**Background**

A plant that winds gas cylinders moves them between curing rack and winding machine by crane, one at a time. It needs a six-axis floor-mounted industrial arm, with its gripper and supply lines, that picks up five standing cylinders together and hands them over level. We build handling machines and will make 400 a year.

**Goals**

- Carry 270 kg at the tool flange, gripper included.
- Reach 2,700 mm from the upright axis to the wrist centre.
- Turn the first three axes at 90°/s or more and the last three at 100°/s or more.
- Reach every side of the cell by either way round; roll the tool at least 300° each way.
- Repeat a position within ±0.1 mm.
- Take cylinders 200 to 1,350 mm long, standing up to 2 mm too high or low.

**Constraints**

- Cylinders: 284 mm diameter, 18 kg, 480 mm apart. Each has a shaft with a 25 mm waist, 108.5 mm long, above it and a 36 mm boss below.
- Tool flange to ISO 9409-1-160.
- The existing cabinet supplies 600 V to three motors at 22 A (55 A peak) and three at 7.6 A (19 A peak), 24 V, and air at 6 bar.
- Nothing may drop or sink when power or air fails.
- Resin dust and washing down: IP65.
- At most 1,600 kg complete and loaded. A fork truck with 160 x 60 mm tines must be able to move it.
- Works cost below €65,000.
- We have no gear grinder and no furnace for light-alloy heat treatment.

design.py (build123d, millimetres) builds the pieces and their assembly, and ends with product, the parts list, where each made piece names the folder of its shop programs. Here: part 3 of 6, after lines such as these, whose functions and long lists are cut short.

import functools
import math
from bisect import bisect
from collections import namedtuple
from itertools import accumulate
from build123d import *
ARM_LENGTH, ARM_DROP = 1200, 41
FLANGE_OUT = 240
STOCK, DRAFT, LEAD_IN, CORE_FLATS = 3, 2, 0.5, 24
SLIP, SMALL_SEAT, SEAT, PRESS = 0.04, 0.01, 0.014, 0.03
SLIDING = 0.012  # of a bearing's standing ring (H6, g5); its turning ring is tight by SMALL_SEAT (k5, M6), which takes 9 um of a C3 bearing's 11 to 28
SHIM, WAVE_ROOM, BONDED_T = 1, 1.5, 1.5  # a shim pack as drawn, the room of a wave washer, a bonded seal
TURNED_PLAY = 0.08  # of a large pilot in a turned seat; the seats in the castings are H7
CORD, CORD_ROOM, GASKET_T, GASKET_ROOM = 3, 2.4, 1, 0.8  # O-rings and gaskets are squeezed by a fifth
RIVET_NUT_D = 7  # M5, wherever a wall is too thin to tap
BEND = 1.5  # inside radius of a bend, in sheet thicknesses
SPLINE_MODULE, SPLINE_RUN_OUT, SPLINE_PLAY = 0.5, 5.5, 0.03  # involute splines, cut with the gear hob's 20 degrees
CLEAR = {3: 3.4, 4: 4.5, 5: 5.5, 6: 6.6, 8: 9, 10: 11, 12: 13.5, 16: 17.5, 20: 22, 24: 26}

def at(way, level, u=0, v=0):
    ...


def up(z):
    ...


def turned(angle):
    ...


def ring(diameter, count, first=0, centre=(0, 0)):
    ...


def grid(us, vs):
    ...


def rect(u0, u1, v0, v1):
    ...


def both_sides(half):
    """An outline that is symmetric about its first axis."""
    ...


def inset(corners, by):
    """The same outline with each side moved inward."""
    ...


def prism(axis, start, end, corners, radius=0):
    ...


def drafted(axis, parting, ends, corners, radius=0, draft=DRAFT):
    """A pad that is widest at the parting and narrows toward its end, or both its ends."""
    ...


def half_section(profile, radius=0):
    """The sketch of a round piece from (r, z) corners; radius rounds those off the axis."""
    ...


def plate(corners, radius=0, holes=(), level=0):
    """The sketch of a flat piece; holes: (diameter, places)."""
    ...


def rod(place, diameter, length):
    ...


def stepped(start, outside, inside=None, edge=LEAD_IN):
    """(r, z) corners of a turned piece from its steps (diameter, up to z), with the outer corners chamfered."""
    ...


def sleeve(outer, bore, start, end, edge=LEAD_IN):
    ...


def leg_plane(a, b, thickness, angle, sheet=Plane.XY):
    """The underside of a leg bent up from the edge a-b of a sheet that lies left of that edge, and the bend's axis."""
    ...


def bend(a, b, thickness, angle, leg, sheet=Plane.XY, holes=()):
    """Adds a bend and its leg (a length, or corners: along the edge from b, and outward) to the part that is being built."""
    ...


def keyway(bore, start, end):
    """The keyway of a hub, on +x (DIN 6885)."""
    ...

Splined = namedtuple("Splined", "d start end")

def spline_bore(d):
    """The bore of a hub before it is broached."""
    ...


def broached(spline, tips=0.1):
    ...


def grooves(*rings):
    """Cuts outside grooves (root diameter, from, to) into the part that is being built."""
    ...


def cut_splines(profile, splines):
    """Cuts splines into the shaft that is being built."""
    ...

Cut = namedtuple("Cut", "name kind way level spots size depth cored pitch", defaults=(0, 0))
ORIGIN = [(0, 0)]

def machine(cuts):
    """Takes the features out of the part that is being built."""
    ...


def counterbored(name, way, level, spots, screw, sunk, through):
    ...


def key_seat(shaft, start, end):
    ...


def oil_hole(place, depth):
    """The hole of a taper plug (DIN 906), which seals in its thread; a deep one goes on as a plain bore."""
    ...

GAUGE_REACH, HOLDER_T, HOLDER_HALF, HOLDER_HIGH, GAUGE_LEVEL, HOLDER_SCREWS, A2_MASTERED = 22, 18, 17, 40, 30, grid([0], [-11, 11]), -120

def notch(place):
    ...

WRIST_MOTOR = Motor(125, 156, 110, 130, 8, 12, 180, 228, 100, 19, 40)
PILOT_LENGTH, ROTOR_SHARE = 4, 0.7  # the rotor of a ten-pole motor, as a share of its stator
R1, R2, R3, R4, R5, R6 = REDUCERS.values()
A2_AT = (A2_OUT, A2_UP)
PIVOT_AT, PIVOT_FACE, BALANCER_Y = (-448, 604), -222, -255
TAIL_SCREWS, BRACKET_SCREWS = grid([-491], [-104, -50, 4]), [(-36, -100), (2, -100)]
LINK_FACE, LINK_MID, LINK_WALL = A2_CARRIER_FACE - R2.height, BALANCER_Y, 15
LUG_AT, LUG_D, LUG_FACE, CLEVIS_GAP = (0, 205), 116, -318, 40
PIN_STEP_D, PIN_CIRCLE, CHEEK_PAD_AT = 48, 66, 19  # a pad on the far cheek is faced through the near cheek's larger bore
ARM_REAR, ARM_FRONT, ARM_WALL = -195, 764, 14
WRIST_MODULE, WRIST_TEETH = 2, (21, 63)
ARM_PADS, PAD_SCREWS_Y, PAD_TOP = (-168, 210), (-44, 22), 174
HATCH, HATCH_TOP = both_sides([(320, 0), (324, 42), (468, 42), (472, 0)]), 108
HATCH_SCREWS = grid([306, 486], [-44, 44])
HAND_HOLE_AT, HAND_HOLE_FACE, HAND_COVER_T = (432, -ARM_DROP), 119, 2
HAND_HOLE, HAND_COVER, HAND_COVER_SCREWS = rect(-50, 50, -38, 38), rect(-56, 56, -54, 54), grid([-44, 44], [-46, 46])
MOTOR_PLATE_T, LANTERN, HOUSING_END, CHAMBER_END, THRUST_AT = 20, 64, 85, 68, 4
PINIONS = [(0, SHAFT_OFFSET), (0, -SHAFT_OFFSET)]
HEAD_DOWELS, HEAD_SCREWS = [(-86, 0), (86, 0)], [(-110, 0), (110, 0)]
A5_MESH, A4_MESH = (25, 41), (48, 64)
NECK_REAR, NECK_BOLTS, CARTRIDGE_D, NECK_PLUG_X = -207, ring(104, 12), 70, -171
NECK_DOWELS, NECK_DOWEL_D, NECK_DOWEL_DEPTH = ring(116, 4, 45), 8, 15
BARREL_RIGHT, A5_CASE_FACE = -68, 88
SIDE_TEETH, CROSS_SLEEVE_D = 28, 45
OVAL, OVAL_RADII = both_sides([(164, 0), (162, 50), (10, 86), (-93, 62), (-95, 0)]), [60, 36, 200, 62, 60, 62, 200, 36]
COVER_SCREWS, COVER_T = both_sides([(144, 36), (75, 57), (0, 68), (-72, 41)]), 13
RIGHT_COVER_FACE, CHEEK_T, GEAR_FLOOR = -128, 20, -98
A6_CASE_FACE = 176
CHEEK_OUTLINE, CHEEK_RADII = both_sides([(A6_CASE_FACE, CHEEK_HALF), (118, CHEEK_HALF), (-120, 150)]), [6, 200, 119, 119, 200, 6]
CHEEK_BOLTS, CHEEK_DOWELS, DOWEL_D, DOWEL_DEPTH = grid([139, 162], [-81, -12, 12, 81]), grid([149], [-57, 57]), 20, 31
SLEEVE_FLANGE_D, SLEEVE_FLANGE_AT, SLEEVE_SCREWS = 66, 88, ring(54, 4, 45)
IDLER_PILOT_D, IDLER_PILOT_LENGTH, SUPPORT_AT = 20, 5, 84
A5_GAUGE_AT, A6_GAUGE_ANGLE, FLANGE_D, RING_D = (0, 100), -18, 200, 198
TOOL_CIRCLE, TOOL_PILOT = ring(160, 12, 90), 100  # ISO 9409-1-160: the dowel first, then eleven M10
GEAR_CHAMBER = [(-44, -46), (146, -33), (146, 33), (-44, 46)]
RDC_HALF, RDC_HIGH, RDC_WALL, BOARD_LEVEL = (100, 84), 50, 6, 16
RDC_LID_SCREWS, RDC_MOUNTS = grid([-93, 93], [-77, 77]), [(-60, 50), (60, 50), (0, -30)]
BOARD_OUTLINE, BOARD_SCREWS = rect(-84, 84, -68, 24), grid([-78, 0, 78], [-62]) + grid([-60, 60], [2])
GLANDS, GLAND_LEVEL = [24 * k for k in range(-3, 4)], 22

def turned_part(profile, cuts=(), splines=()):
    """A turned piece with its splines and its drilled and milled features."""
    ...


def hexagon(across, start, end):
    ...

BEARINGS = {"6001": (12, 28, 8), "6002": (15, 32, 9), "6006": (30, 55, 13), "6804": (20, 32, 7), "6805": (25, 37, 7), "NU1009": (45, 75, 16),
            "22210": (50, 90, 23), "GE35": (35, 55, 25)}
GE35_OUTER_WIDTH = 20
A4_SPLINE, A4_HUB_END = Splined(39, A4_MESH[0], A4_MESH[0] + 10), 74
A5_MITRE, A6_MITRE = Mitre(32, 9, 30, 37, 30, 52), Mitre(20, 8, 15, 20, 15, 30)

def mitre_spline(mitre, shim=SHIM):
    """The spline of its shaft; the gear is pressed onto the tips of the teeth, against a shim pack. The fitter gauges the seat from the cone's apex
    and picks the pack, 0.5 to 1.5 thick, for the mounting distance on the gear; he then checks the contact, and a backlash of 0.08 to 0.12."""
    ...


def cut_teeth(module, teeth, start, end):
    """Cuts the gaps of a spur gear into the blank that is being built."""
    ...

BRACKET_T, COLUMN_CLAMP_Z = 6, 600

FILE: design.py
TAIL_EDGE, TAIL_SLOPE, TAIL_TAB = ((-470, -110), (-470, 80)), -36, 212
TAIL_CLAMPS = {"tail": (-590, -110), "harness": (-500, -360), "supply": (-500, -440)}
TAIL_TAB_PLANE = leg_plane(*TAIL_EDGE, BRACKET_T, TAIL_SLOPE)[0]
RDC = TAIL_TAB_PLANE.location * Pos(95, 108) * Rot(0, 0, 90) * Rot(180, 0, 0)
TAIL_BRACKET_CUTS = [Cut("clamps", "nut", "-Z", 0, list(TAIL_CLAMPS.values()), 10, BRACKET_T),
                     *(Cut("box screws", "nut", RDC * Pos(*spot), 0, ORIGIN, 6, BRACKET_T) for spot in RDC_MOUNTS)]


def make_tail_bracket(cuts=TAIL_BRACKET_CUTS):
    """Carries the conduits round the column's tail, and the resolver box under it."""
    corners = [(TAIL_EDGE[0][0], 80), (-510, 80), (-612, -85), (-612, -135), (-535, -300), (-522, -462), (-478, -462), (-478, -130), (-476, -110), TAIL_EDGE[0]]
    with BuildPart() as bracket:
        extrude(plate(corners, holes=[(CLEAR[10], TAIL_SCREWS)]), BRACKET_T)
        bend(*TAIL_EDGE, BRACKET_T, TAIL_SLOPE, TAIL_TAB)
        machine(cuts)
    return bracket.part


RDC_LID, GASKET_WINDOW = rect(-RDC_HALF[0] - 2, RDC_HALF[0] + 2, -RDC_HALF[1] - 2, RDC_HALF[1]), rect(-94, 94, -78, 78)


def make_resolver_lid(thickness=3):
    with BuildPart() as lid:
        extrude(plate(RDC_LID, 9, [(CLEAR[5], RDC_LID_SCREWS)]), thickness)
    return lid.part


def make_resolver_gasket():
    with BuildPart() as gasket:
        add(make_resolver_lid(GASKET_T))
        extrude(plate(GASKET_WINDOW, 28), GASKET_T, mode=Mode.SUBTRACT)
    return gasket.part


BOARD_T = 1.6
RDC_PORTS = ["data", "A3", "A4", "A5", "A6", "A2", "A1"]
RESOLVER_CORES = ["{}_EXC", "{}_SIN_P", "{}_COS_P", "{}_TEMP", "GND", "{}_SIN_N", "{}_COS_N", "GND"]  # pins 1 and 5 are a pair, and so on


def make_resolver_board():
    pegs = [(x + side * 2.35, 19.3) for x, port in zip(GLANDS, RDC_PORTS) for side in ([0] if port == "data" else [-1, 1])]  # Micro-Fit 3.0 headers
    with BuildPart() as board:
        extrude(plate(BOARD_OUTLINE, holes=[(4.3, BOARD_SCREWS), (3, pegs)]), BOARD_T)
    return board.part


# ================================================================ counterbalance: z from the rear pivot toward the rod eye, x to the robot's left
# The 1.8 l of nitrogen are charged to 111 bar, and 0.2 l of oil in reserve bring them to 125 at its shortest. It has 180 bar after its
# 231 mm of stroke, and then holds 7.5 kN m of the second axis; a fast stroke at 55 C gives 232, and the rupture disc opens at 300
PIN_SPACING = math.dist(PIVOT_AT, A2_AT) - LUG_AT[1]
BORE, MOUTH_D, BARREL_D, ROD_D = 63, 65, 77, 36
# The barrel has room for the piston until the second axis's buffer is pressed flat
EYE_D, EYE_T, EYE_FLAT, FOOT_END, BARREL_END = 140, 56, 64, 78, 392
MANIFOLD_T, MANIFOLD_HALF, ACCUMULATOR_AT, PORT_AT, WELD_GROOVE = 50, 138, 107, BARREL_END - 16, 4
MANIFOLD_BACK = BARREL_END - MANIFOLD_T
GLAND_SCREWS, PISTON_AT, PISTON_T, ROD_EYE_REACH = grid([-34, 34], [-40, 40]), 84, 32, 78
REAR_EYE_CUTS = [Cut("bearing", "seat", "+Z", EYE_T / 2, ORIGIN, 90 - 1.5 * PRESS, EYE_T / 2 + 11.5), Cut("seal", "seat", "-Z", -EYE_T / 2, ORIGIN, 80, 17),
                 Cut("grease way", "drill", at("-X", -EYE_D / 2), 0, ORIGIN, 4, 26), Cut("nipple", "tap", at("-X", -EYE_D / 2), 0, ORIGIN, 8, 8, 0, 1)]


def make_rear_eye(cuts=REAR_EYE_CUTS):
    with BuildPart() as eye:
        Cylinder(EYE_D / 2, EYE_T)
        split(bisect_by=Plane.YZ.offset(EYE_FLAT), keep=Keep.BOTTOM)
        machine(cuts)
    return eye.part


BARREL_FOOT = stepped(EYE_FLAT, [(90, FOOT_END), (MOUTH_D - 0.2, FOOT_END + 4)])
# The manifold is welded on all round at both its faces, which shuts in the oil that crosses its seat; the tube is then honed right through.
# The foot is welded on last, over a counterbore that centres it. The mouth is wider than the piston's seal as far as past the ports,
# and leads into the bore at 14 degrees
BARREL_TUBE = [(BARREL_D / 2, FOOT_END), (BARREL_D / 2, BARREL_END), (MOUTH_D / 2 + 0.8, BARREL_END), (MOUTH_D / 2, BARREL_END - 3),
               (MOUTH_D / 2, PORT_AT - 6), (BORE / 2, PORT_AT - 10), (BORE / 2, FOOT_END + 8), (MOUTH_D / 2, FOOT_END + 7), (MOUTH_D / 2, FOOT_END)]
BARREL_CUTS = [*(Cut("oil port", "drill", at(way, level, 0, PORT_AT), 0, ORIGIN, 8, 9) for way, level in (("+Y", BARREL_D / 2), ("-Y", -BARREL_D / 2))),
               Cut("vent", "drill", at("-Y", -BARREL_D / 2, 0, FOOT_END + 14), 0, ORIGIN, 3, 9)]
MANIFOLD_CUTS = [*(Cut("weld groove", "pocket", way, level, ORIGIN, BARREL_D + 10, WELD_GROOVE) for way, level in (("+Z", BARREL_END), ("-Z", MANIFOLD_BACK))),
                 Cut("barrel", "seat", "+Z", BARREL_END - WELD_GROOVE, ORIGIN, BARREL_D + 0.3, MANIFOLD_T - 2 * WELD_GROOVE + 0.5),
                 Cut("gland screws", "tap", "+Z", BARREL_END, GLAND_SCREWS, 12, 22),
                 Cut("accumulators", "tap", "-Z", MANIFOLD_BACK, [(0, ACCUMULATOR_AT), (0, -ACCUMULATOR_AT)], 18, 18, 0, 1.5),
                 Cut("accumulator ways", "drill", "-Z", MANIFOLD_BACK, [(0, ACCUMULATOR_AT), (0, -ACCUMULATOR_AT)], 8, PORT_AT + 4 - MANIFOLD_BACK),
                 *(cut for way, level in (("+Y", MANIFOLD_HALF), ("-Y", -MANIFOLD_HALF)) for cut in (
                     Cut("oil way", "drill", at(way, level, 0, PORT_AT), 0, ORIGIN, 8, 102), Cut("fill valve", "tap", at(way, level, 0, PORT_AT), 0, ORIGIN, 12, 14, 0, 1.5))),
                 *(cut for name, y in (("gauge", 78), ("rupture disc", -78)) for cut in (
                     Cut(name + " way", "drill", at("-X", -47, y, PORT_AT - 3), 0, ORIGIN, 5, 47), Cut(name, "tap", at("-X", -47, y, PORT_AT - 3), 0, ORIGIN, 12, 14, 0, 1.5)))]
ROD_BUSH_AT, WIPER_AT = BARREL_END + 7, BARREL_END + 27
GLAND = stepped(BARREL_END - 11, [(MOUTH_D - 0.1, BARREL_END), (128, BARREL_END + 14), (62, WIPER_AT + 7)],
                [(46, BARREL_END - 1), (ROD_D + 0.3, ROD_BUSH_AT), (40 - PRESS, WIPER_AT), (46, WIPER_AT + 7)])
GLAND_GROOVE, PISTON_GROOVE, GUIDE_GROOVES = (MOUTH_D - 4.8, BARREL_END - 8.5, BARREL_END - 3), (BORE - 10, 12, 20.1), [(BORE - 3, z, z + 5.6) for z in (3, 23.4)]  # ISO 5597, ISO 10766
BACK_UP_T = 1.4  # a PTFE ring behind the O-ring keeps it out of the gap
GLAND_CUTS = [Cut("screws", "drill", "+Z", BARREL_END + 14, GLAND_SCREWS, CLEAR[12], 14)]
PISTON = stepped(0, [(BORE - 0.4, PISTON_T)], [(20, PISTON_T - 10), (26, PISTON_T)])
ROD_LENGTH, ROD_THREAD = round(PIN_SPACING) - ROD_EYE_REACH - PISTON_AT - PISTON_T, 28
PISTON_ROD = stepped(-PISTON_T, [(20, -9), (26 - TURNED_PLAY, 0), (ROD_D, ROD_LENGTH), (24, ROD_LENGTH + ROD_THREAD)], edge=1.5)
SPIGOT_GROOVE = (22.8, -5.6, -2.8)
ROD_GROOVES = [(17.7, -12, -9), SPIGOT_GROOVE, (21, ROD_LENGTH, ROD_LENGTH + 4)]
ROD_THREADS = [(20, 1.5, -PISTON_T, -12), (24, 2, ROD_LENGTH + 4, ROD_LENGTH + ROD_THREAD)]
ROD_EYE_T, EYE_RING_HALF, EYE_SEAT_HALF = 36, BEARINGS["GE35"][2] / 2, GE35_OUTER_WIDTH / 2
ROD_EYE_CUTS = [Cut("bearing", "seat", "+Z", ROD_EYE_T / 2, ORIGIN, 55 - SEAT, ROD_EYE_T / 2 + EYE_SEAT_HALF),
                Cut("spacer", "pocket", "+Z", -EYE_SEAT_HALF, ORIGIN, 49, ROD_EYE_T / 2 - EYE_SEAT_HALF + 0.5),
                Cut("circlip", "groove", "+Z", EYE_SEAT_HALF + 2.15, ORIGIN, 58, 2.15),  # DIN 472
                Cut("rod", "tap", "-X", -ROD_EYE_REACH, ORIGIN, 24, 32, 0, 2)]
REAR_PIN_LENGTH = PIVOT_FACE - BALANCER_Y + 11.5 + 58
REAR_PIN = stepped(-REAR_PIN_LENGTH, [(50 - SLIP / 2, 0), (62, 16)], [(17.5, 0), (26, 16)])
PIVOT_SPACER = sleeve(62, 50.2, 0, PIVOT_FACE - BALANCER_Y - 11.5)
# The front pin slides in. Its shoulder and the spacer, which comes in with the eye, keep the inner ring in the middle of the clevis with 0.1 of play
FRONT_PIN = stepped(-110, [(35 - SLIDING, LUG_FACE - LINK_MID + EYE_RING_HALF + 0.1), (41, LUG_FACE - LINK_MID + CLEVIS_GAP / 2), (PIN_STEP_D - SLIDING, 0), (82, 8)], edge=1)
EYE_SPACER = sleeve(47, 35.2, 0, CHEEK_PAD_AT - EYE_RING_HALF)
FRONT_PIN_CUTS = [Cut("screws", "drill", "+Z", 8, ring(PIN_CIRCLE, 2), CLEAR[8], 8), Cut("puller thread", "tap", "+Z", 8, ORIGIN, 12, 18)]


def make_barrel_foot():
    return turned_part(BARREL_FOOT)


def make_barrel():
    with BuildPart() as barrel:
        revolve(half_section(BARREL_TUBE), Axis.Z)
        machine(BARREL_CUTS)
    return barrel.part


def make_manifold(cuts=MANIFOLD_CUTS):
    with BuildPart() as block:
        corners = [(47, 96), (22, MANIFOLD_HALF), (-22, MANIFOLD_HALF), (-47, 96)]
        extrude(plate(both_sides(corners), 6, level=MANIFOLD_BACK), MANIFOLD_T)
        machine(cuts)
    return block.part


def make_rod_gland():
    with BuildPart() as gland:
        revolve(half_section(GLAND), Axis.Z)
        grooves(GLAND_GROOVE)
        machine(GLAND_CUTS)
    return gland.part


def make_piston():
    with BuildPart() as piston:
        revolve(half_section(PISTON), Axis.Z)
        grooves(PISTON_GROOVE, *GUIDE_GROOVES)
    return piston.part


def make_piston_seal():
    """A U-cup as it is before fitting; the hollow between its lips is left out"""
    return turned_part(stepped(0, [(BORE, 4), (BORE + 1.4, 8)], [(PISTON_GROOVE[0], 8)], 0))


def make_piston_rod():
    with BuildPart() as piston_rod:
        revolve(half_section(PISTON_ROD), Axis.Z)
        grooves(*ROD_GROOVES)
    return piston_rod.part


def make_rod_eye(cuts=ROD_EYE_CUTS):
    with BuildPart() as eye:
        extrude(plate(both_sides([(41, 50), (-ROD_EYE_REACH, 21)]), [38, 3, 3, 38], level=-ROD_EYE_T / 2), ROD_EYE_T)
        machine(cuts)
    return eye.part


def make_rear_pin():
    return turned_part(REAR_PIN)


def make_pivot_spacer():
    return turned_part(PIVOT_SPACER)


def make_eye_spacer():
    return turned_part(EYE_SPACER)


def make_front_pin():
    with BuildPart() as pin:
        revolve(half_section(FRONT_PIN), Axis.Z)
        machine(FRONT_PIN_CUTS)
    return pin.part


def make_accumulator():
    with BuildPart() as shell:
        revolve(half_section([(0, 18), (66, 18), (66, 172), (0, 172)], 58), Axis.Z)
        revolve(half_section(stepped(-14, [(18, 0), (32, 184)])), Axis.Z)
        add(hexagon(36, 0, 14))
        grooves((130.4, 93, 97))  # the seam between its two shells
        revolve(half_section([(0, 38), (55, 38), (55, 162), (0, 162)], 50), Axis.Z, mode=Mode.SUBTRACT)
        add(rod(Pos(0, 0, -14), 8, 60), mode=Mode.SUBTRACT)
    return shell.part


# ================================================================ wrist drive: z along the forearm from its front face
WRIST_CENTRE = ARM_LENGTH - ARM_FRONT
PINION_END, COUPLING_HUB, COUPLING_LENGTH, COUPLING_D, END_GAP = -56, 34, 55, 33, 3
COUPLING_MOUTHS = (ARM_REAR + 8 - ARM_FRONT, PINION_END + 32)
SHAFT_D, SHAFT_BORE, SHAFT_SPLINE_D, SHAFT_TEETH = 30, 24, 29, 20  # a tube, which whirls at 6500 rpm; the motors turn at 4500
SHAFT_REAR, SHAFT_FRONT = COUPLING_MOUTHS[0] + COUPLING_HUB + END_GAP, COUPLING_MOUTHS[1] - COUPLING_HUB - END_GAP
# It floats in the greased splines of two couplings, whose play lets it lean 0.11 degrees: motor and pinion may be 1.5 mm out of line.
# A foam washer on each coupling's floor keeps it in the middle, and the two give way by 3 mm under 60 N
SHAFT_CUSHION = (SHAFT_SPLINE_D, 22, END_GAP)
CONNECTING_SHAFT = stepped(SHAFT_REAR, [(SHAFT_SPLINE_D, SHAFT_REAR + SHAFT_TEETH + SPLINE_RUN_OUT), (SHAFT_D, SHAFT_FRONT - SHAFT_TEETH - SPLINE_RUN_OUT),
                                        (SHAFT_SPLINE_D, SHAFT_FRONT)], [(SHAFT_BORE, SHAFT_FRONT)])
SHAFT_SPLINES = [Splined(SHAFT_SPLINE_D, z, z + SHAFT_TEETH) for z in (SHAFT_REAR, SHAFT_FRONT - SHAFT_TEETH)]
COUPLING = stepped(0, [(COUPLING_D, COUPLING_LENGTH)], [(19, COUPLING_HUB), (spline_bore(SHAFT_SPLINE_D), COUPLING_LENGTH)])
COUPLING_UNDERCUT = (SHAFT_SPLINE_D + 0.8, COUPLING_HUB, COUPLING_HUB + 5)  # the broach runs out in it, and its chips fall free
COUPLING_SPLINE = Splined(SHAFT_SPLINE_D, COUPLING_UNDERCUT[2] - 1, COUPLING_LENGTH)
PINION_CUTS = [key_seat(19, PINION_END + 4, PINION_END + 26)]
INPUT_HOUSING = stepped(MOTOR_PLATE_T, [(R4.outer, HOUSING_END)], [(138, CHAMBER_END), (60, HOUSING_END - R4.spigot_length - CORD_ROOM), (R4.spigot + TURNED_PLAY, HOUSING_END)])
INPUT_HOUSING_CUTS = [Cut("pinion chambers", "pocket", "-Z", MOTOR_PLATE_T, PINIONS, 52, CHAMBER_END - MOTOR_PLATE_T),
                      Cut("pinion bearings", "seat", "-Z", CHAMBER_END, PINIONS, 32 + SLIDING, 7 + WAVE_ROOM),
                      Cut("wrist bolts", "drill", "-Z", MOTOR_PLATE_T, R4.bolts, CLEAR[10], HOUSING_END - MOTOR_PLATE_T),
                      Cut("housing screws", "drill", "-Z", MOTOR_PLATE_T, HEAD_SCREWS, CLEAR[6], HOUSING_END - MOTOR_PLATE_T),
                      Cut("dowels", "ream", "-Z", MOTOR_PLATE_T, HEAD_DOWELS, 8, HOUSING_END - MOTOR_PLATE_T - 5),
                      *oil_hole(at("-Y", -R4.outer / 2, 0, 56), 12), *oil_hole(turned(60) * at("+X", R4.outer / 2, 0, 45), 52)]
WHEEL_D, PINION_D = (WRIST_MODULE * (teeth + 2) for teeth in WRIST_TEETH[::-1])
# At the motors' peak torque no spline's flanks carry more than 30 MPa. Each spur wheel is centred by a plain seat beside its spline
A4_WHEEL = stepped(A4_MESH[0], [(WHEEL_D, A4_MESH[1]), (52, A4_HUB_END)], [(spline_bore(A4_SPLINE.d), A4_SPLINE.end + 2), (40 - PRESS, A4_HUB_END)])
TUBE_D, TUBE_BORE, WHEEL_SEAT, TUBE_SHOULDER, NEEDLES_AT = 32, 18, 29, A4_MESH[0] - 1, WRIST_CENTRE - 43
TUBE_BEARING, TUBE_END = WRIST_CENTRE - A5_MITRE.back - SHIM - 13, WRIST_CENTRE - A5_MITRE.front - 0.5
TUBE_SPLINES = [Splined(27.5, MOTOR_PLATE_T + SPLINE_RUN_OUT, 34), Splined(A5_MITRE.bore, WRIST_CENTRE - mitre_spline(A5_MITRE).end, TUBE_END)]
A5_WHEEL = stepped(MOTOR_PLATE_T + 2, [(38, A5_MESH[0]), (WHEEL_D, A5_MESH[1]), (42, TUBE_SHOULDER)], [(spline_bore(TUBE_SPLINES[0].d), 36), (WHEEL_SEAT - SEAT, TUBE_SHOULDER)])
A5_TUBE = stepped(MOTOR_PLATE_T - 7, [(25 + SMALL_SEAT, MOTOR_PLATE_T), (TUBE_SPLINES[0].d, TUBE_SPLINES[0].end + SPLINE_RUN_OUT), (WHEEL_SEAT + SEAT, TUBE_SHOULDER), (TUBE_D, TUBE_BEARING),
                                      (30 + SMALL_SEAT, TUBE_BEARING + 13 + SHIM / 2), (A5_MITRE.bore, TUBE_END)], [(TUBE_BORE, NEEDLES_AT), (21 - SEAT, TUBE_END)])
# The A6 shaft's shoulder puts the mitre gear's 405 N of thrust on a ball bearing in the motor plate. The inner ring slides on, between two shim packs
# and a circlip: leaves moved from one pack to the other set the gear by 1 mm either way. In front the needles run on the shaft itself: 15 h5, 60 HRC
A6_START, A6_END = WRIST_MOTOR.shaft_length - LANTERN + 2, WRIST_CENTRE - A6_MITRE.front
A6_SPLINES = [Splined(12, A6_START, A6_START + 12), Splined(A6_MITRE.bore, WRIST_CENTRE - mitre_spline(A6_MITRE, 0).end, A6_END)]
A6_SHAFT = stepped(A6_START, [(12, A6_SPLINES[0].end + SPLINE_RUN_OUT), (12 - 0.004, THRUST_AT + 8 + SHIM), (15 - 0.004, WRIST_CENTRE - A6_MITRE.back), (A6_MITRE.bore, A6_END)])
A6_CLIP_GROOVE = (11.5, THRUST_AT - SHIM - 1.1, THRUST_AT - SHIM)  # DIN 471
RING_FACE, NECK_FACE, RING_PILOT = HOUSING_END + R4.height, WRIST_CENTRE + NECK_REAR, (R4.carrier + SLIP + TURNED_PLAY) / 2
OUTPUT_RING = [(CARTRIDGE_D / 2 - 10, RING_FACE), (RING_PILOT, RING_FACE), (RING_PILOT, RING_FACE - 5.5), (R4.carrier / 2 + 0.5, RING_FACE - 6),
               (RING_D / 2 - 1, RING_FACE - 6), (RING_D / 2, RING_FACE - 5), (RING_D / 2, RING_FACE + 28), (95, RING_FACE + 44), (84, NECK_FACE), (40.5, NECK_FACE), (40, NECK_FACE - 0.5),
               (40, NECK_FACE - 6), (CARTRIDGE_D / 2 - 10, NECK_FACE - 6)]
OUTPUT_RING = OUTPUT_RING[4:] + OUTPUT_RING[:4]
OUTPUT_RING_CUTS = [*counterbored("neck bolts", "-Z", RING_FACE, NECK_BOLTS, 12, 30, NECK_FACE - RING_FACE), Cut("carrier bolts", "tap", "-Z", RING_FACE, R4.out_bolts, 10, 29),
                    *(Cut("neck dowels", "ream", Pos(*spot, NECK_FACE), 0, ORIGIN, NECK_DOWEL_D, NECK_FACE - RING_FACE + 1) for spot in NECK_DOWELS),
                    notch(at("-X", -RING_D / 2, 0, HOUSING_END + R4.thick + GAUGE_LEVEL))]
CARTRIDGE = stepped(NECK_FACE - 6, [(80 - SLIP - TURNED_PLAY, NECK_FACE), (CARTRIDGE_D - TURNED_PLAY, NECK_FACE + 70), (65, TUBE_BEARING + 13)],
                    [(49, TUBE_BEARING), (55 - SMALL_SEAT, TUBE_BEARING + 13)])


def pinion_profile(mesh):
    """Both bearings are pressed on at the bench, and the rear one passes over the seal's smaller track. Their outer rings slide, the front one against a wave washer."""
    return stepped(PINION_END, [(19 - SLIP / 2, MOTOR_PLATE_T - 8), (20 + SMALL_SEAT, MOTOR_PLATE_T), (23.5, mesh[0] - 1), (PINION_D, mesh[1] + 1),
                                (23.5, CHAMBER_END), (20 + SMALL_SEAT, CHAMBER_END + 7)])


def make_pinion_shaft(mesh):
    with BuildPart() as shaft:
        revolve(half_section(pinion_profile(mesh)), Axis.Z)
        cut_teeth(WRIST_MODULE, WRIST_TEETH[0], mesh[0] - 1, mesh[1] + 1)
        machine(PINION_CUTS)
    return shaft.part


def hub_spline(profile, d):
    """A wheel is broached right through."""
    return Splined(d, profile[0][1], max(z for _, z in profile))


def make_splined_gear(profile, teeth, mesh, d):
    with BuildPart() as gear:
        revolve(half_section(profile), Axis.Z)
        cut_teeth(WRIST_MODULE, teeth, *mesh)
        add(broached(hub_spline(profile, d)), mode=Mode.SUBTRACT)
    return gear.part


def make_coupling():
    d, start, end = COUPLING_UNDERCUT
    with BuildPart() as coupling:
        revolve(half_section(COUPLING), Axis.Z)
        add(rod(up(start), d, end - start), mode=Mode.SUBTRACT)
        add([keyway(19, 0, COUPLING_LENGTH), broached(COUPLING_SPLINE)], mode=Mode.SUBTRACT)
        machine(COUPLING_CUTS)
    return coupling.part


COUPLING_CUTS = [Cut("set screw", "nut", at("-X", -COUPLING_D / 2, 0, 15), 0, ORIGIN, 6, 8)]


def make_a6_shaft():
    with BuildPart() as shaft:
        revolve(half_section(A6_SHAFT), Axis.Z)
        cut_splines(A6_SHAFT, A6_SPLINES)
        grooves(A6_CLIP_GROOVE)
    return shaft.part


def make_a6_coupling():
    with BuildPart() as coupling:
        revolve(half_section(stepped(8 - LANTERN, [(31, -13), (21, -9)], [(19, A6_START - 1), (spline_bore(12), -9)])), Axis.Z)
        add([keyway(19, 8 - LANTERN, A6_START - 1), broached(Splined(12, A6_START - 1, -9))], mode=Mode.SUBTRACT)
    return coupling.part


# ---------------------------------------------------------------- across the wrist: z from the wrist centre to the robot's right
SIDE_MESH, SLEEVE_END, SIDE_SPLINE = (102, 118), 100, Splined(14, 111, 119)
# The inner bearing takes the mitre gear's thrust; a wave washer under the outer one draws the shaft the same way
CROSS_BEARINGS, SIDE_GEAR_END = (A6_MITRE.back + SHIM, SLEEVE_END - 9), SIDE_SPLINE.end + 0.3
SLEEVE_BORE = [(32 + SLIDING, CROSS_BEARINGS[0] + 9), (27, CROSS_BEARINGS[1] - WAVE_ROOM), (32 + SLIDING, SLEEVE_END)]
# The trunnion is pressed into the neck up to its collar, and driven out again through the A5 reducer's seat.
# Its inner seat is ground larger by as much as that fit closes it
TRUNNION = stepped(A6_MITRE.back, [(CROSS_SLEEVE_D + PRESS, -BARREL_RIGHT), (52, SUPPORT_AT), (CROSS_SLEEVE_D + SEAT, SLEEVE_END)],
                   [(32 + SLIDING + PRESS / 2, CROSS_BEARINGS[0] + 9), *SLEEVE_BORE[1:]])

CROSS_SLEEVE = stepped(A6_MITRE.back, [(CROSS_SLEEVE_D - SLIP, SLEEVE_FLANGE_AT), (SLEEVE_FLANGE_D, SLEEVE_END)], SLEEVE_BORE)
CROSS_SLEEVE_CUTS = counterbored("screws", "+Z", SLEEVE_END, SLEEVE_SCREWS, 4, 4.5, SLEEVE_END - SLEEVE_FLANGE_AT)
CROSS_SPLINES = [mitre_spline(A6_MITRE), SIDE_SPLINE]
CROSS_SHAFT = stepped(A6_MITRE.front, [(A6_MITRE.bore, A6_MITRE.back + SHIM / 2), (15 + SMALL_SEAT, CROSS_BEARINGS[0] + 9), (18, CROSS_BEARINGS[1]),
                                       (15 + SMALL_SEAT, SIDE_SPLINE.start - SPLINE_RUN_OUT), (SIDE_SPLINE.d, SIDE_SPLINE.end)])
CROSS_SHAFT_CUTS = [Cut("gear screw", "tap", "+Z", SIDE_SPLINE.end, ORIGIN, 6, 13)]
# It slides on by hand; a screw in the shaft's end clamps it and the outer bearing's inner ring to the shoulder
SIDE_GEAR = stepped(SLEEVE_END, [(20, SIDE_MESH[0]), (WRIST_MODULE * (SIDE_TEETH + 2), SIDE_MESH[1]), (26, SIDE_GEAR_END)],
                    [(15 + SMALL_SEAT + SLIDING, SIDE_SPLINE.start - 3), (spline_bore(SIDE_SPLINE.d), SIDE_GEAR_END)])
IDLER_BEARINGS, IDLER_TOP = (SIDE_MESH[0], SIDE_MESH[0] + 10), SIDE_MESH[0] + 18
IDLER_GEAR = stepped(SIDE_MESH[0], [(WRIST_MODULE * (SIDE_TEETH + 2), SIDE_MESH[1]), (40, IDLER_TOP)],
                     [(28 - SMALL_SEAT, IDLER_BEARINGS[0] + 8), (25, IDLER_BEARINGS[1]), (28 - SMALL_SEAT, IDLER_TOP)])
# Its screw's 10 kN hold the pin's foot down against 56 N m; the teeth tilt it with 23 at most.
# The foot's lip reaches over the support bearing's outer ring, and keeps it in its seat when the housing is hot
SUPPORT_END, IDLER_LIP_D = SUPPORT_AT + BEARINGS["NU1009"][2], 44
IDLER_PIN = [(max(r, CLEAR[6] / 2), z) for r, z in stepped(0.5 - GEAR_FLOOR - IDLER_PILOT_LENGTH, [
    (IDLER_PILOT_D - SLIP / 2, -GEAR_FLOOR), (32, SUPPORT_END + 0.1), (IDLER_LIP_D, SIDE_MESH[0] - 0.5), (16, SIDE_MESH[0]), (12 - SLIDING, IDLER_TOP + 0.1)])]
CHEEK_CUTS = [*counterbored("carrier bolts", "+Z", CHEEK_T, R5.out_bolts, 12, 12.5, CHEEK_T), *counterbored("cheek bolts", "+Z", CHEEK_T, CHEEK_BOLTS, 12, 12.5, CHEEK_T),
              *(Cut("dowels", "ream", Pos(*spot, CHEEK_T), 0, ORIGIN, DOWEL_D, CHEEK_T + 1) for spot in CHEEK_DOWELS), Cut("cover screws", "tap", "+Z", CHEEK_T, COVER_SCREWS, 6, 16),
              Cut("reducer pilot", "seat", "-Z", 0, ORIGIN, R5.pilot + SLIP, PILOT_LENGTH + 1),
              Cut("gauge seat", "sink", "+Z", CHEEK_T, [A5_GAUGE_AT], 22, CHEEK_T / 2), Cut("gauge", "nut", Pos(*A5_GAUGE_AT, CHEEK_T / 2), 0, ORIGIN, 8, CHEEK_T / 2)]
FLANGE_BACK = A6_CASE_FACE + R6.height
TOOL_FLANGE = stepped(A6_CASE_FACE + R6.thick + 2, [(FLANGE_D, FLANGE_OUT)],
                      [(R6.carrier + SLIP + TURNED_PLAY, FLANGE_BACK), (60, FLANGE_OUT - 8), (TOOL_PILOT, FLANGE_OUT)], 1)
TOOL_FLANGE_CUTS = [*counterbored("carrier bolts", "+Z", FLANGE_OUT, R6.out_bolts, 10, 12, FLANGE_OUT - FLANGE_BACK),
                    Cut("tool screws", "tap", "+Z", FLANGE_OUT, TOOL_CIRCLE[1:], 10, 18), Cut("tool dowel", "ream", "+Z", FLANGE_OUT, TOOL_CIRCLE[:1], 10, 10),
                    notch(turned(A6_GAUGE_ANGLE) * at("+X", FLANGE_D / 2, 0, A6_CASE_FACE + GAUGE_LEVEL))]


def make_idler_gear():
    with BuildPart() as gear:
        revolve(half_section(IDLER_GEAR), Axis.Z)
        cut_teeth(WRIST_MODULE, SIDE_TEETH, *SIDE_MESH)
    return gear.part


def make_cover_gasket():
    with BuildPart() as gasket:
        extrude(plate(OVAL, OVAL_RADII, [(CLEAR[6], COVER_SCREWS)]), GASKET_T)
        extrude(plate(GEAR_CHAMBER, 32), GASKET_T, mode=Mode.SUBTRACT)
    return gasket.part


def make_swing_cheek(cuts=CHEEK_CUTS):
    with BuildPart() as cheek:
        extrude(plate(CHEEK_OUTLINE, CHEEK_RADII), CHEEK_T)
        machine(cuts)
    return cheek.part


# ================================================================ hose package on the forearm
INTERFACE_T = 5
INTERFACE_CLAMPS = {"harness": (345, -150), "supply": (440, -150)}
INTERFACE_SOCKETS, JUNCTION_INLET = {"air": (448, 186), "tool bus": (408, 186), "tool signals": (368, 186)}, (248, 156)
HATCH_GROMMET, GUARD_SCREWS, JUNCTION_SCREWS = (346, 0), [(385, 152), (455, 152)], [(200, 156), (280, 156)]
INTERFACE_CUTS = [Cut("clamps", "nut", "+Z", INTERFACE_T, list(INTERFACE_CLAMPS.values()), 10, INTERFACE_T),
                  Cut("sockets", "nut", "+Z", INTERFACE_T, list(INTERFACE_SOCKETS.values()), 20, INTERFACE_T, 0, 1),
                  Cut("guard screws", "nut", "-Z", 0, GUARD_SCREWS, 5, INTERFACE_T)]


def make_interface_plate(cuts=INTERFACE_CUTS):
    """Closes the forearm's hatch, and carries the conduits' ends and the sockets of the tool supply."""
    corners = [(290, -172), (480, -172), (502, -62), (502, 62), (480, 130), (480, 208), (180, 208), (180, 130), (290, 110)]
    with BuildPart() as interface:
        extrude(plate(corners, 12, [(CLEAR[8], HATCH_SCREWS), (40, [HATCH_GROMMET]), (CLEAR[6], JUNCTION_SCREWS), (18, [JUNCTION_INLET])]), INTERFACE_T)
        machine(cuts)
    return interface.part


def make_hatch_gasket():
    with BuildPart() as gasket:
        extrude(plate(rect(292, 500, -60, 60), 6, [(CLEAR[8], HATCH_SCREWS)]), GASKET_T)
        extrude(plate(HATCH, 14), GASKET_T, mode=Mode.SUBTRACT)
    return gasket.part


def make_hand_hole_gasket():
    with BuildPart() as gasket:
        extrude(plate(HAND_COVER, 8, [(CLEAR[4], HAND_COVER_SCREWS)]), GASKET_T)
        extrude(plate(HAND_HOLE, 14), GASKET_T, mode=Mode.SUBTRACT)
    return gasket.part


def make_hand_cover():
    with BuildPart() as cover:
        extrude(plate(HAND_COVER, 8, [(CLEAR[4], HAND_COVER_SCREWS)]), HAND_COVER_T)
    return cover.part


def make_loop_guard():
    """Keeps the tool lines off the forearm's side."""
    with BuildPart() as guard:
        extrude(plate(rect(372, 470, 135, 164), holes=[(CLEAR[5], GUARD_SCREWS)]), 3)
        bend((372, 135), (470, 135), 3, -90, 218)
    return guard.part


JUNCTION_CUTS = [Cut("screws", "tap", "+Z", 0, JUNCTION_SCREWS, 6, 14)]
JUNCTION_DEEP = 128
JUNCTION_SOCKETS = [Pos(*JUNCTION_INLET, INTERFACE_T + 14), at("+Y", 208, 276, -104)]  # the tool's 24 V go in at the top, and out at the side


def make_junction_box():
    with BuildPart() as box:
        add([prism("Z", -40, 0, rect(186, 294, 140, 172), 6), drafted("Y", 138, 196, rect(182, 298, -JUNCTION_DEEP, -30), 10)])
        add([rod(mouth * up(-22), 14, 22) for mouth in JUNCTION_SOCKETS])
        machine(JUNCTION_CUTS)
    return box.part


TRAY_Z, TRAY_T, HOOD_T, RETRACTOR_HIGH = 212, 3, 2, 128
TRAY_REAR, TRAY_FRONT, TRAY_RIGHT, TRAY_LEFT, TRAY_CORNER = -230, 385, -84, 280, 44
HOSE_D, HOSE_Y, HOSE_Z, INLET_Y = 53, -20, 62, 190
BAND_AT, BAND_SCREW_Z, TRAY_CLAMP = (-60, 318), 20, (-90, 148)
SPACER_CUTS = [Cut("screws", "drill", "+Z", TRAY_Z - PAD_TOP, grid([0], PAD_SCREWS_Y), CLEAR[10], TRAY_Z - PAD_TOP + 1)]
TRAY_WALL = TRAY_FRONT + TRAY_T * BEND
TRAY_SIDES = (("-Y", TRAY_RIGHT - TRAY_T * (1 + BEND)), ("+Y", TRAY_LEFT + TRAY_T * (1 + BEND)))
# In the retractor the hose lies in a U round a sheave, whose slider two springs push to the rear: it pays out twice the slider's travel
INLET_X, SHEAVE_AT, SLIDER_TRAVEL = 362, (-86, (HOSE_Y + INLET_Y) / 2), 370
SLIDER_BACK, SLIDER_FRONT, SLIDER_HALF, SLIDER_HIGH, GUIDE_POST_T, SPRING_SEAT = -118, 20, 52, 42, 24, -68
GUIDE_Z, GUIDES = TRAY_T + 0.2 + SLIDER_HIGH / 2, grid([-32, 32], [0])
STRIP_ENDS, STRIP_T, STRIP_HIGH = (-170, 260), 16, 100
STRIP_SCREWS = grid([-120, 45, 245], [TRAY_RIGHT + STRIP_T / 2])
GUIDE_POST_AT, SLIDER_STOP_D, SLIDER_STOP_HIGH = (SHEAVE_AT[0] + SLIDER_BACK - GUIDE_POST_T / 2, SHEAVE_AT[1]), 20, 32
SLIDER_STOP_AT = (SHEAVE_AT[0] + SLIDER_FRONT + SLIDER_TRAVEL + SLIDER_STOP_D / 2, SHEAVE_AT[1])
TRAY_CUTS = [Cut("hood screws", "drill", at(way, level, x, BAND_SCREW_Z), 0, ORIGIN, RIVET_NUT_D, TRAY_T + 1) for way, level in TRAY_SIDES for x in BAND_AT]
TRAY_CUTS += [Cut("strip screws", "drill", at("-Z", 0, *spot), 0, ORIGIN, CLEAR[8], TRAY_T + 1) for spot in STRIP_SCREWS]
BUSH_SEAT, BUSH_SCREWS = 82, ring(98, 2, 45)
TRAY_CUTS += [Cut("bush screws", "drill", at("+X", TRAY_WALL + TRAY_T, HOSE_Y + u, HOSE_Z + v), 0, ORIGIN, CLEAR[5], TRAY_T + 1) for u, v in BUSH_SCREWS]


def make_retractor_spacer():
    with BuildPart() as spacer:
        Box(40, 120, TRAY_Z - PAD_TOP, align=(Align.CENTER, Align.CENTER, Align.MIN))
        machine(SPACER_CUTS)
    return spacer.part


def make_retractor_tray(cuts=TRAY_CUTS):
    front_left = TRAY_LEFT - TRAY_CORNER
    corners = [(TRAY_REAR, TRAY_RIGHT), (TRAY_FRONT - 8, TRAY_RIGHT), (TRAY_FRONT, TRAY_RIGHT + 8), (TRAY_FRONT, front_left), (TRAY_FRONT - TRAY_CORNER, TRAY_LEFT), (TRAY_REAR, TRAY_LEFT)]
    front_holes = [(BUSH_SEAT, HOSE_Y, HOSE_Z), (62, INLET_Y, HOSE_Z), *((CLEAR[8], SHEAVE_AT[1] + u, GUIDE_Z) for u, _ in GUIDES)]
    with BuildPart() as tray:
        extrude(plate(corners, holes=[(CLEAR[10], [*grid(ARM_PADS, PAD_SCREWS_Y), (INLET_X, INLET_Y), TRAY_CLAMP]), (CLEAR[8], [GUIDE_POST_AT, SLIDER_STOP_AT])]), TRAY_T)
        bend(corners[0], corners[1], TRAY_T, 90, 26)
        bend(corners[4], corners[5], TRAY_T, 90, 26)
        bend(corners[2], corners[3], TRAY_T, 90, RETRACTOR_HIGH - 11, holes=[(d, [(front_left - y, z - TRAY_T * (1 + BEND))]) for d, y, z in front_holes])
        machine(cuts)
    return tray.part


HOOD_RIGHT, HOOD_LEFT = TRAY_SIDES[0][1] + HOOD_T * BEND, TRAY_SIDES[1][1] - HOOD_T * BEND


def make_retractor_hood():
    """Its roof's underside lies at z = 0."""
    drop, front, rear = RETRACTOR_HIGH - HOOD_T * BEND, TRAY_FRONT + 8, TRAY_REAR
    cut = TRAY_CORNER + 2
    corners = [(rear + 5, HOOD_RIGHT), (front, HOOD_RIGHT), (front, HOOD_LEFT - cut), (front - cut + 3, HOOD_LEFT - 3), (front - cut - 3, HOOD_LEFT),
               (rear + 5, HOOD_LEFT), (rear, HOOD_LEFT - 5), (rear, HOOD_RIGHT + 5)]
    with BuildPart() as hood:
        extrude(plate(corners), HOOD_T)
        for k in (0, 2, 4, 6):
            a, b = corners[k], corners[k + 1]
            bend(a, b, HOOD_T, -90, drop, holes=[(6, [(abs(b[0] - x), drop - BAND_SCREW_Z) for x in BAND_AT])] * (k in (0, 4)))
    return hood.part


def make_retractor_band():
    right, left, drop = TRAY_SIDES[0][1] - HOOD_T + BEND, TRAY_SIDES[1][1] + HOOD_T - BEND, RETRACTOR_HIGH + HOOD_T - BEND
    with BuildPart() as band:
        extrude(plate(rect(-6, 6, right, left)), 1)
        for a, b in (((-6, right), (6, right)), ((6, left), (-6, left))):
            bend(a, b, 1, -90, drop - 2, holes=[(6, [(6, drop - BAND_SCREW_Z)])])
    return band.part


# The outlet is a trumpet, over which the hose bends on no less than 90 mm
TRUMPET = [(49, 48), (43, 39), (38, 29), (35, 18), (34, 6), (35, -4), (38, -12)]
HOSE_BUSH = [(BUSH_SEAT / 2 - 0.15, -12), (BUSH_SEAT / 2 - 0.15, TRAY_T), (57, TRAY_T), (57, 46), (55, 48), *TRUMPET]
BUSH_CUTS = [Cut("screws", "tap", "-Z", TRAY_T, BUSH_SCREWS, 5, 16)]
GUIDE_D, GUIDE_LENGTH = 25, TRAY_WALL - GUIDE_POST_AT[0] + GUIDE_POST_T / 2
GUIDE_CUTS = [Cut("screw", "tap", "+Z", GUIDE_LENGTH, ORIGIN, 8, 20)]
GUIDE_POST_CUTS = [Cut("screw", "tap", "-Z", 0, ORIGIN, 8, 20), Cut("rods", "ream", "+X", GUIDE_POST_T / 2, [(u, GUIDE_Z - TRAY_T) for u, _ in GUIDES], GUIDE_D, GUIDE_POST_T + 2)]
SHEAVE_D, SHEAVE_LOW, SHEAVE_TOP, SHEAVE_HUB, SHEAVE_PIN_D = INLET_Y - HOSE_Y - HOSE_D - 2, GUIDE_Z + SLIDER_HIGH / 2 - HOSE_Z, 55, 20, 20
# Two shot-peened springs, greased and guided on the rods, pull the hose in with 35 to 76 N
SPRING = dict(wire=2.1, outer=34, active_coils=55, free_length=860, fitted_length=TRAY_WALL - SHEAVE_AT[0] - SPRING_SEAT)
SLIDER_CUTS = [Cut("rods", "seat", "-Z", SLIDER_BACK, GUIDES, GUIDE_D + 0.3, SPRING_SEAT - SLIDER_BACK + 0.5),
               Cut("springs", "seat", "+Z", SLIDER_FRONT, GUIDES, SPRING["outer"] + 2, SLIDER_FRONT - SPRING_SEAT),
               Cut("pin", "seat", "-Y", -SLIDER_HIGH / 2, ORIGIN, SHEAVE_PIN_D - 0.1, SLIDER_HIGH + 0.5), Cut("pin head", "sink", "-Y", -SLIDER_HIGH / 2, ORIGIN, 25, 5)]
SHEAVE = stepped(SHEAVE_LOW, [(40, SHEAVE_LOW + 1), (SHEAVE_D, SHEAVE_TOP)], [(SHEAVE_PIN_D + 0.2, SHEAVE_HUB), (110, SHEAVE_TOP)])
SHEAVE_PIN = stepped(SHEAVE_LOW - SLIDER_HIGH + 1, [(24, SHEAVE_LOW - SLIDER_HIGH + 5), (SHEAVE_PIN_D - SLIP / 2, SHEAVE_HUB + 0.5)])
SHEAVE_PIN_CUTS = [Cut("screw", "tap", "+Z", SHEAVE_HUB + 0.5, ORIGIN, 8, 17)]
STRIP_CUTS = [Cut("screws", "tap", "-Z", TRAY_T, STRIP_SCREWS, 8, 20), Cut("room for the rivet nut", "drill", "-Y", TRAY_RIGHT, [(BAND_AT[0], BAND_SCREW_Z)], 12, STRIP_T + 1)]
SLIDER_STOP_CUTS = [Cut("screw", "tap", "-Z", 0, ORIGIN, 8, 20)]


def make_guide_rod():
    with BuildPart() as guide:
        Cylinder(GUIDE_D / 2, GUIDE_LENGTH, align=(Align.CENTER, Align.CENTER, Align.MIN))
        machine(GUIDE_CUTS)
    return guide.part


def make_guide_post():
    with BuildPart() as post:
        Box(GUIDE_POST_T, 2 * SLIDER_HALF, SLIDER_HIGH, align=(Align.CENTER, Align.CENTER, Align.MIN))
        machine(GUIDE_POST_CUTS)
    return post.part


def make_slider_stop():
    with BuildPart() as stop:
        Cylinder(SLIDER_STOP_D / 2, SLIDER_STOP_HIGH, align=(Align.CENTER, Align.CENTER, Align.MIN))
        machine(SLIDER_STOP_CUTS)
    return stop.part


PROTECTOR_D, PROTECTOR_LENGTH, PROTECTORS = 82, 50, [(897, 124, 157), (1040, 169, 121)]


def make_protector_ring():
    """Two rubber half shells that lock together in the hose's corrugations, and take the wear where it meets the wrist."""
    with BuildPart() as protector:
        Cylinder(PROTECTOR_D / 2, PROTECTOR_LENGTH)
        fillet(protector.edges().filter_by(GeomType.CIRCLE), 11)
        Hole(TRUNK_D / 2)
        with Locations(*ring(PROTECTOR_D, 2, 90)):
            Box(1, 4, PROTECTOR_LENGTH, mode=Mode.SUBTRACT)
    return protector.part


def make_hose_slider(cuts=SLIDER_CUTS):
    """Carries the sheave along the two guide rods"""
    with BuildPart() as slider:
        extrude(plate(rect(-SLIDER_HALF, SLIDER_HALF, -SLIDER_HIGH / 2, SLIDER_HIGH / 2), 4, level=SLIDER_BACK), SLIDER_FRONT - SLIDER_BACK)
        machine(cuts)
    return slider.part


def make_wear_strip():
    """The hose's moving leg glides along it, clear of the hood."""
    with BuildPart() as strip:
        extrude(plate(rect(*STRIP_ENDS, TRAY_RIGHT, TRAY_RIGHT + STRIP_T), level=TRAY_T), STRIP_HIGH)
        machine(STRIP_CUTS)
    return strip.part


def make_hose_sheave():
    return turned_part(SHEAVE)


def make_sheave_pin():
    return turned_part(SHEAVE_PIN, SHEAVE_PIN_CUTS)


def coil_spring(spring):
    return turned_part(sleeve(spring["outer"], spring["outer"] - 2 * spring["wire"], 0, spring["fitted_length"], 0))


def make_retractor_spring():
    return coil_spring(SPRING)


# ================================================================ gripper: x out of the tool flange
# Behind the cylinders stand two posts with rails, the levelling axle with its belts, and the valves
STATION_PITCH, VESSEL_X, VESSEL_D, VESSEL_TOP, VESSEL_LOW = 480, 352, 284, 128, -1225
STATIONS = [STATION_PITCH * k for k in range(-2, 3)]
ADAPTER_T, FRAME_BACK, FLANGE_SKIM = 21, 40, 1
TOP_BEAM, TOP_BEAM_Z, TOP_BEAM_HALF = (80, 80, 3), 135, 1000
POST, POST_Y, POST_LOW = (50, 60, 4), 705, -1610
CROSS_BEAM, CROSS_BEAMS_Z = (50, 80, 3), (-135, -1455)
LIFT_BEAM, LIFT_BEAM_X, LIFT_BEAM_Z, LIFT_BEAM_HALF = (60, 140, 5), 158, -1280, 1010
POST_X, POST_TOP, CROSS_HALF = FRAME_BACK + POST[0] / 2, TOP_BEAM_Z - TOP_BEAM[1] / 2, POST_Y - POST[1] / 2
RAIL_PAD, RAIL_SEAT, BEAM_SKIM = (10, 36), 8.5, 0.5  # both rails' seats are milled and drilled in one setting after welding
RAIL_X, RAIL_SCREWS, CARRIAGE_SCREWS = FRAME_BACK + POST[0] + RAIL_SEAT, [POST_LOW + 30 + 60 * k for k in range(26)], grid([-16, 16], [-18, 18])  # ISO 12090-1, size 20
# The lift unit is bored from cap to cap, and held by its caps alone. Its 1350 mm of stroke take cylinders from 170 to 1480 mm long
LIFT_UNIT_Y, LIFT_UNIT_TOP, LIFT_CAP, LIFT_PISTON = POST_Y + POST[1] / 2 + 40, 60, 60, 200
LIFT_BORE, LIFT_UNIT_SCREWS = (POST_LOW + LIFT_CAP, LIFT_UNIT_TOP - LIFT_CAP), grid([-8, 8], [POST_LOW + 15, LIFT_UNIT_TOP - 42, LIFT_UNIT_TOP - 15])
LIFT_TRAVEL = (LIFT_BORE[0] + LIFT_PISTON / 2 - LIFT_BEAM_Z, LIFT_BORE[1] - LIFT_PISTON / 2 - LIFT_BEAM_Z)
PULLEY_D, PULLEY_Y, PULLEYS_Z, BELT_WIDTH, BELT_T = 76, 570, (-20, -1565), 25, 3
PAD_T, PAD_BLANK = 8, 10  # the five pads are milled and drilled in one setting after welding
PAD_TOP_Z = TOP_BEAM_Z + TOP_BEAM[1] / 2 + PAD_T
BLOCK_BACK, BLOCK_FRONT, BLOCK_TOP, BLOCK_HALF, BROW_FRONT, BROW_LOW = 124, 222, 300, 80, 267, 267
JAW_Z, JAW_STROKE, JAW_RESERVE = 238, 14, 2  # of its 16 mm each jaw has 2 left when it meets the shaft
BLOCK_SCREWS, GRIPPER_SCREWS = grid([140, 190], [-56, 56]), grid([-63, 63], [JAW_Z - 29, JAW_Z + 14])
SUPPORT_TOP, LIFT_BACK, LIFT_FRONT = VESSEL_LOW - 8, LIFT_BEAM_X - LIFT_BEAM[0] / 2, LIFT_BEAM_X + LIFT_BEAM[0] / 2
SUPPORT_SCREWS, TAKE_OUT = grid([-18, 18], [-12, -38]), 200

ADAPTER = stepped(-6, [(TOOL_PILOT - SLIP, 0), (200, ADAPTER_T), (TOOL_PILOT - SLIP, ADAPTER_T + 8)], [(70, ADAPTER_T + 8)], 1)
ADAPTER_CUTS = [Cut("tool screws", "drill", "+Z", ADAPTER_T, TOOL_CIRCLE[1:], CLEAR[10], ADAPTER_T), Cut("dowel", "ream", "-Z", 0, TOOL_CIRCLE[:1], 10, ADAPTER_T)]
POST_CUTS = [Cut("room for the tap", "drill", "+X", POST[0] / 2, grid([0], RAIL_SCREWS), 8, POST[2] + 1),
             *(cut for way, level in (("+Y", POST[1] / 2), ("-Y", -POST[1] / 2)) for cut in (
                 Cut("axles", "ream", way, level, grid([0], PULLEYS_Z), 24, POST[2] + 2), Cut("lift unit screws", "nut", way, level, LIFT_UNIT_SCREWS, 5, POST[2])))]
LIFT_SCREWS = [(-y - u, v) for y in (-POST_Y, POST_Y, LIFT_UNIT_Y) for u, v in CARRIAGE_SCREWS] + grid([-PULLEY_Y, PULLEY_Y], [-20, 20])
RAIL_PAD_ENDS = (RAIL_SCREWS[0] - 22, RAIL_SCREWS[-1] + 22)
RAIL_PAD_CUTS = [Cut("rail seat and shoulder", "pocket", "+X", RAIL_PAD[0], ORIGIN, (rect(-10, 22, RAIL_PAD_ENDS[0] - 14, RAIL_PAD_ENDS[1] + 14), 11), RAIL_PAD[0] - RAIL_SEAT),
                 Cut("rail screws", "nut", "+X", RAIL_SEAT, grid([0], RAIL_SCREWS), 5, RAIL_SEAT)]
SUPPORT_HOLES = [(SUPPORT_TOP - LIFT_BEAM_Z + z, -station - y) for station in STATIONS for y, z in SUPPORT_SCREWS]
LIFT_BEAM_CUTS = [Cut("carriage seats", "pocket", "-X", -LIFT_BEAM[0] / 2, grid([0], [-POST_Y, POST_Y]), (rect(-84, 84, -26, 26), 11), BEAM_SKIM),
                  Cut("screws", "drill", "-X", -LIFT_BEAM[0] / 2, [(v, z) for z, v in LIFT_SCREWS], CLEAR[5], LIFT_BEAM[2] + 1),
                  Cut("driver holes", "drill", "+X", LIFT_BEAM[0] / 2, [(v, z) for z, v in LIFT_SCREWS], 13, LIFT_BEAM[2] + 1),
                  Cut("support screws", "drill", "+X", LIFT_BEAM[0] / 2, SUPPORT_HOLES, CLEAR[8], LIFT_BEAM[2] + 1),
                  Cut("rear driver holes", "drill", "-X", -LIFT_BEAM[0] / 2, SUPPORT_HOLES, 15, LIFT_BEAM[2] + 1)]


def make_box_tube(size, start, end, cuts=()):
    wide, high, wall = size
    with BuildPart() as tube:
        with BuildSketch(Plane.XY.offset(start)):
            RectangleRounded(wide, high, 2 * wall)
            RectangleRounded(wide - 2 * wall, high - 2 * wall, wall, mode=Mode.SUBTRACT)
        extrude(amount=end - start)
        machine(cuts)
    return tube.part


def make_rail_pad(cuts=RAIL_PAD_CUTS):
    with BuildPart() as pad:
        extrude(plate(rect(0, RAIL_PAD[0], -RAIL_PAD[1] / 2, RAIL_PAD[1] / 2), level=RAIL_PAD_ENDS[0]), RAIL_PAD_ENDS[1] - RAIL_PAD_ENDS[0])
        machine(cuts)
    return pad.part


FLANGE_PLATE, FLANGE_PLATE_T, HOSE_BRACKET_SCREWS = rect(-140, 140, -165, 165), FRAME_BACK - ADAPTER_T, grid([122], [-6, 40])
FLANGE_PLATE_TOOLING = Cut("tooling holes", "drill", "-Z", -FLANGE_SKIM, grid([-122, 122], [-70, 70]), 9, FLANGE_PLATE_T + 2)  # for the clamping screws
FLANGE_PLATE_CUTS = [Cut("adapter seat", "pocket", "-Z", -FLANGE_SKIM, ORIGIN, FLANGE_D + 4, FLANGE_SKIM, TOOL_PILOT - 10),
                     Cut("pilot", "seat", "-Z", 0, ORIGIN, TOOL_PILOT, FLANGE_PLATE_T + 0.3, TOOL_PILOT - 10),
                     Cut("tool screws", "drill", "-Z", 0, TOOL_CIRCLE[1:], CLEAR[10], FLANGE_PLATE_T + 1),
                     Cut("dowel", "ream", "-Z", 0, TOOL_CIRCLE[:1], 10, FLANGE_PLATE_T + 1), Cut("bracket screws", "tap", "-Z", -FLANGE_SKIM, HOSE_BRACKET_SCREWS, 8, 13)]


def make_flange_plate():
    """It is faced, bored and reamed to ISO 9409-1-160 after welding."""
    with BuildPart() as flange_plate:
        extrude(plate(FLANGE_PLATE, 25, level=-FLANGE_SKIM), FLANGE_PLATE_T + FLANGE_SKIM)
        machine([*FLANGE_PLATE_CUTS, FLANGE_PLATE_TOOLING])
    return flange_plate.part


TOOL_CLAMP_AT, CLAMP_HIGH = (-80, 230, 120), 44
HOSE_BRACKET_TOP = TOOL_CLAMP_AT[2] - CLAMP_HIGH - BRACKET_T * (1 + BEND)
HOSE_BRACKET_CUTS = [Cut("clamp", "nut", at("+Y", TOOL_CLAMP_AT[2] - CLAMP_HIGH, -TOOL_CLAMP_AT[1], ADAPTER_T - FLANGE_SKIM - TOOL_CLAMP_AT[0]), 0, ORIGIN, 10, BRACKET_T)]


def make_hose_bracket(cuts=HOSE_BRACKET_CUTS):
    """Holds the hose's end beside the wrist, where it passes the forearm at both ends of the fifth axis"""
    inner, outer, top = 25 - TOOL_CLAMP_AT[1], -25 - TOOL_CLAMP_AT[1], HOSE_BRACKET_TOP
    corners = [(outer, top), (outer, 20), (-140, -22), (-106, -22), (-106, top - 6), (inner + 6, top - 6), (inner, top)]
    with BuildPart() as bracket:
        extrude(plate(corners, holes=[(CLEAR[8], [(-y, z) for y, z in HOSE_BRACKET_SCREWS])]), BRACKET_T)
        bend(corners[-1], corners[0], BRACKET_T, 90, 105)
        machine(cuts)
    return bracket.part


def make_beam_cap():
    with BuildPart() as cap:
        extrude(plate(rect(-38, 38, -38, 38), 5), 3)
    return cap.part


PAD_BACK, PAD_FRONT = FRAME_BACK + 50, BLOCK_FRONT + 16
PAD_OUTLINE = both_sides([(PAD_FRONT, BLOCK_HALF), (BLOCK_BACK - 6, BLOCK_HALF), (PAD_BACK, 38)])
PAD_CUTS = [Cut("block seat", "face", "+Z", PAD_T, ORIGIN, (inset(rect(PAD_BACK, PAD_FRONT, -BLOCK_HALF, BLOCK_HALF), -1), 0), PAD_BLANK - PAD_T), Cut("block screws", "drill", "-Z", 0, BLOCK_SCREWS, CLEAR[8], PAD_T + 1)]


def make_station_pad(cuts=PAD_CUTS):
    with BuildPart() as pad:
        extrude(plate(PAD_OUTLINE, 6), PAD_BLANK)
        machine(cuts)
    return pad.part


BLOCK_WALL, BLOCK_SEAT_T, BLOCK_DRAFT = 6, 14, 1.2
BLOCK_CUTS = [Cut("sole", "face", "-Z", PAD_TOP_Z, ORIGIN, (rect(BLOCK_BACK - 2, BLOCK_FRONT + 4, -BLOCK_HALF - 2, BLOCK_HALF + 2), 0), 2 * STOCK),
              Cut("block screws", "nut", "-Z", PAD_TOP_Z, BLOCK_SCREWS, 8, BLOCK_SEAT_T + 1),
              Cut("gripper seat", "pocket", "+X", BLOCK_FRONT + STOCK, ORIGIN, (rect(-BLOCK_HALF - 14, BLOCK_HALF + 14, PAD_TOP_Z - 16, BROW_LOW - 1), 11), STOCK),
              Cut("gripper screws", "nut", "+X", BLOCK_FRONT, GRIPPER_SCREWS, 8, BLOCK_SEAT_T)]


def station_block_skin():
    with BuildPart() as skin:
        add(drafted("X", BLOCK_BACK, BROW_FRONT, rect(-BLOCK_HALF, BLOCK_HALF, PAD_TOP_Z - 4, BLOCK_TOP), 4, BLOCK_DRAFT))
        step = [(BLOCK_FRONT + 2, 0), (BLOCK_FRONT + 2, BROW_LOW), (BROW_FRONT + 2, BROW_LOW + 1), (BROW_FRONT + 2, 0)]
        add(prism("Y", -BLOCK_HALF - 1, BLOCK_HALF + 1, step), mode=Mode.SUBTRACT)
    return skin.part


def station_block_room():
    """It is open to the rear"""
    half, wall, floor = BLOCK_HALF - BLOCK_WALL, BLOCK_FRONT - BLOCK_SEAT_T, BROW_LOW + BLOCK_WALL
    with BuildPart() as room:
        add(drafted("X", BLOCK_BACK, (BLOCK_BACK - 40, BROW_FRONT - BLOCK_WALL), rect(-half, half, PAD_TOP_Z + BLOCK_SEAT_T - 2, BLOCK_TOP - BLOCK_WALL), 5, BLOCK_DRAFT))
        add(prism("Y", -BLOCK_HALF, BLOCK_HALF, [(wall, 0), (wall, floor), (BROW_FRONT, floor + 1.5), (BROW_FRONT, 0)]), mode=Mode.SUBTRACT)
    return room.part
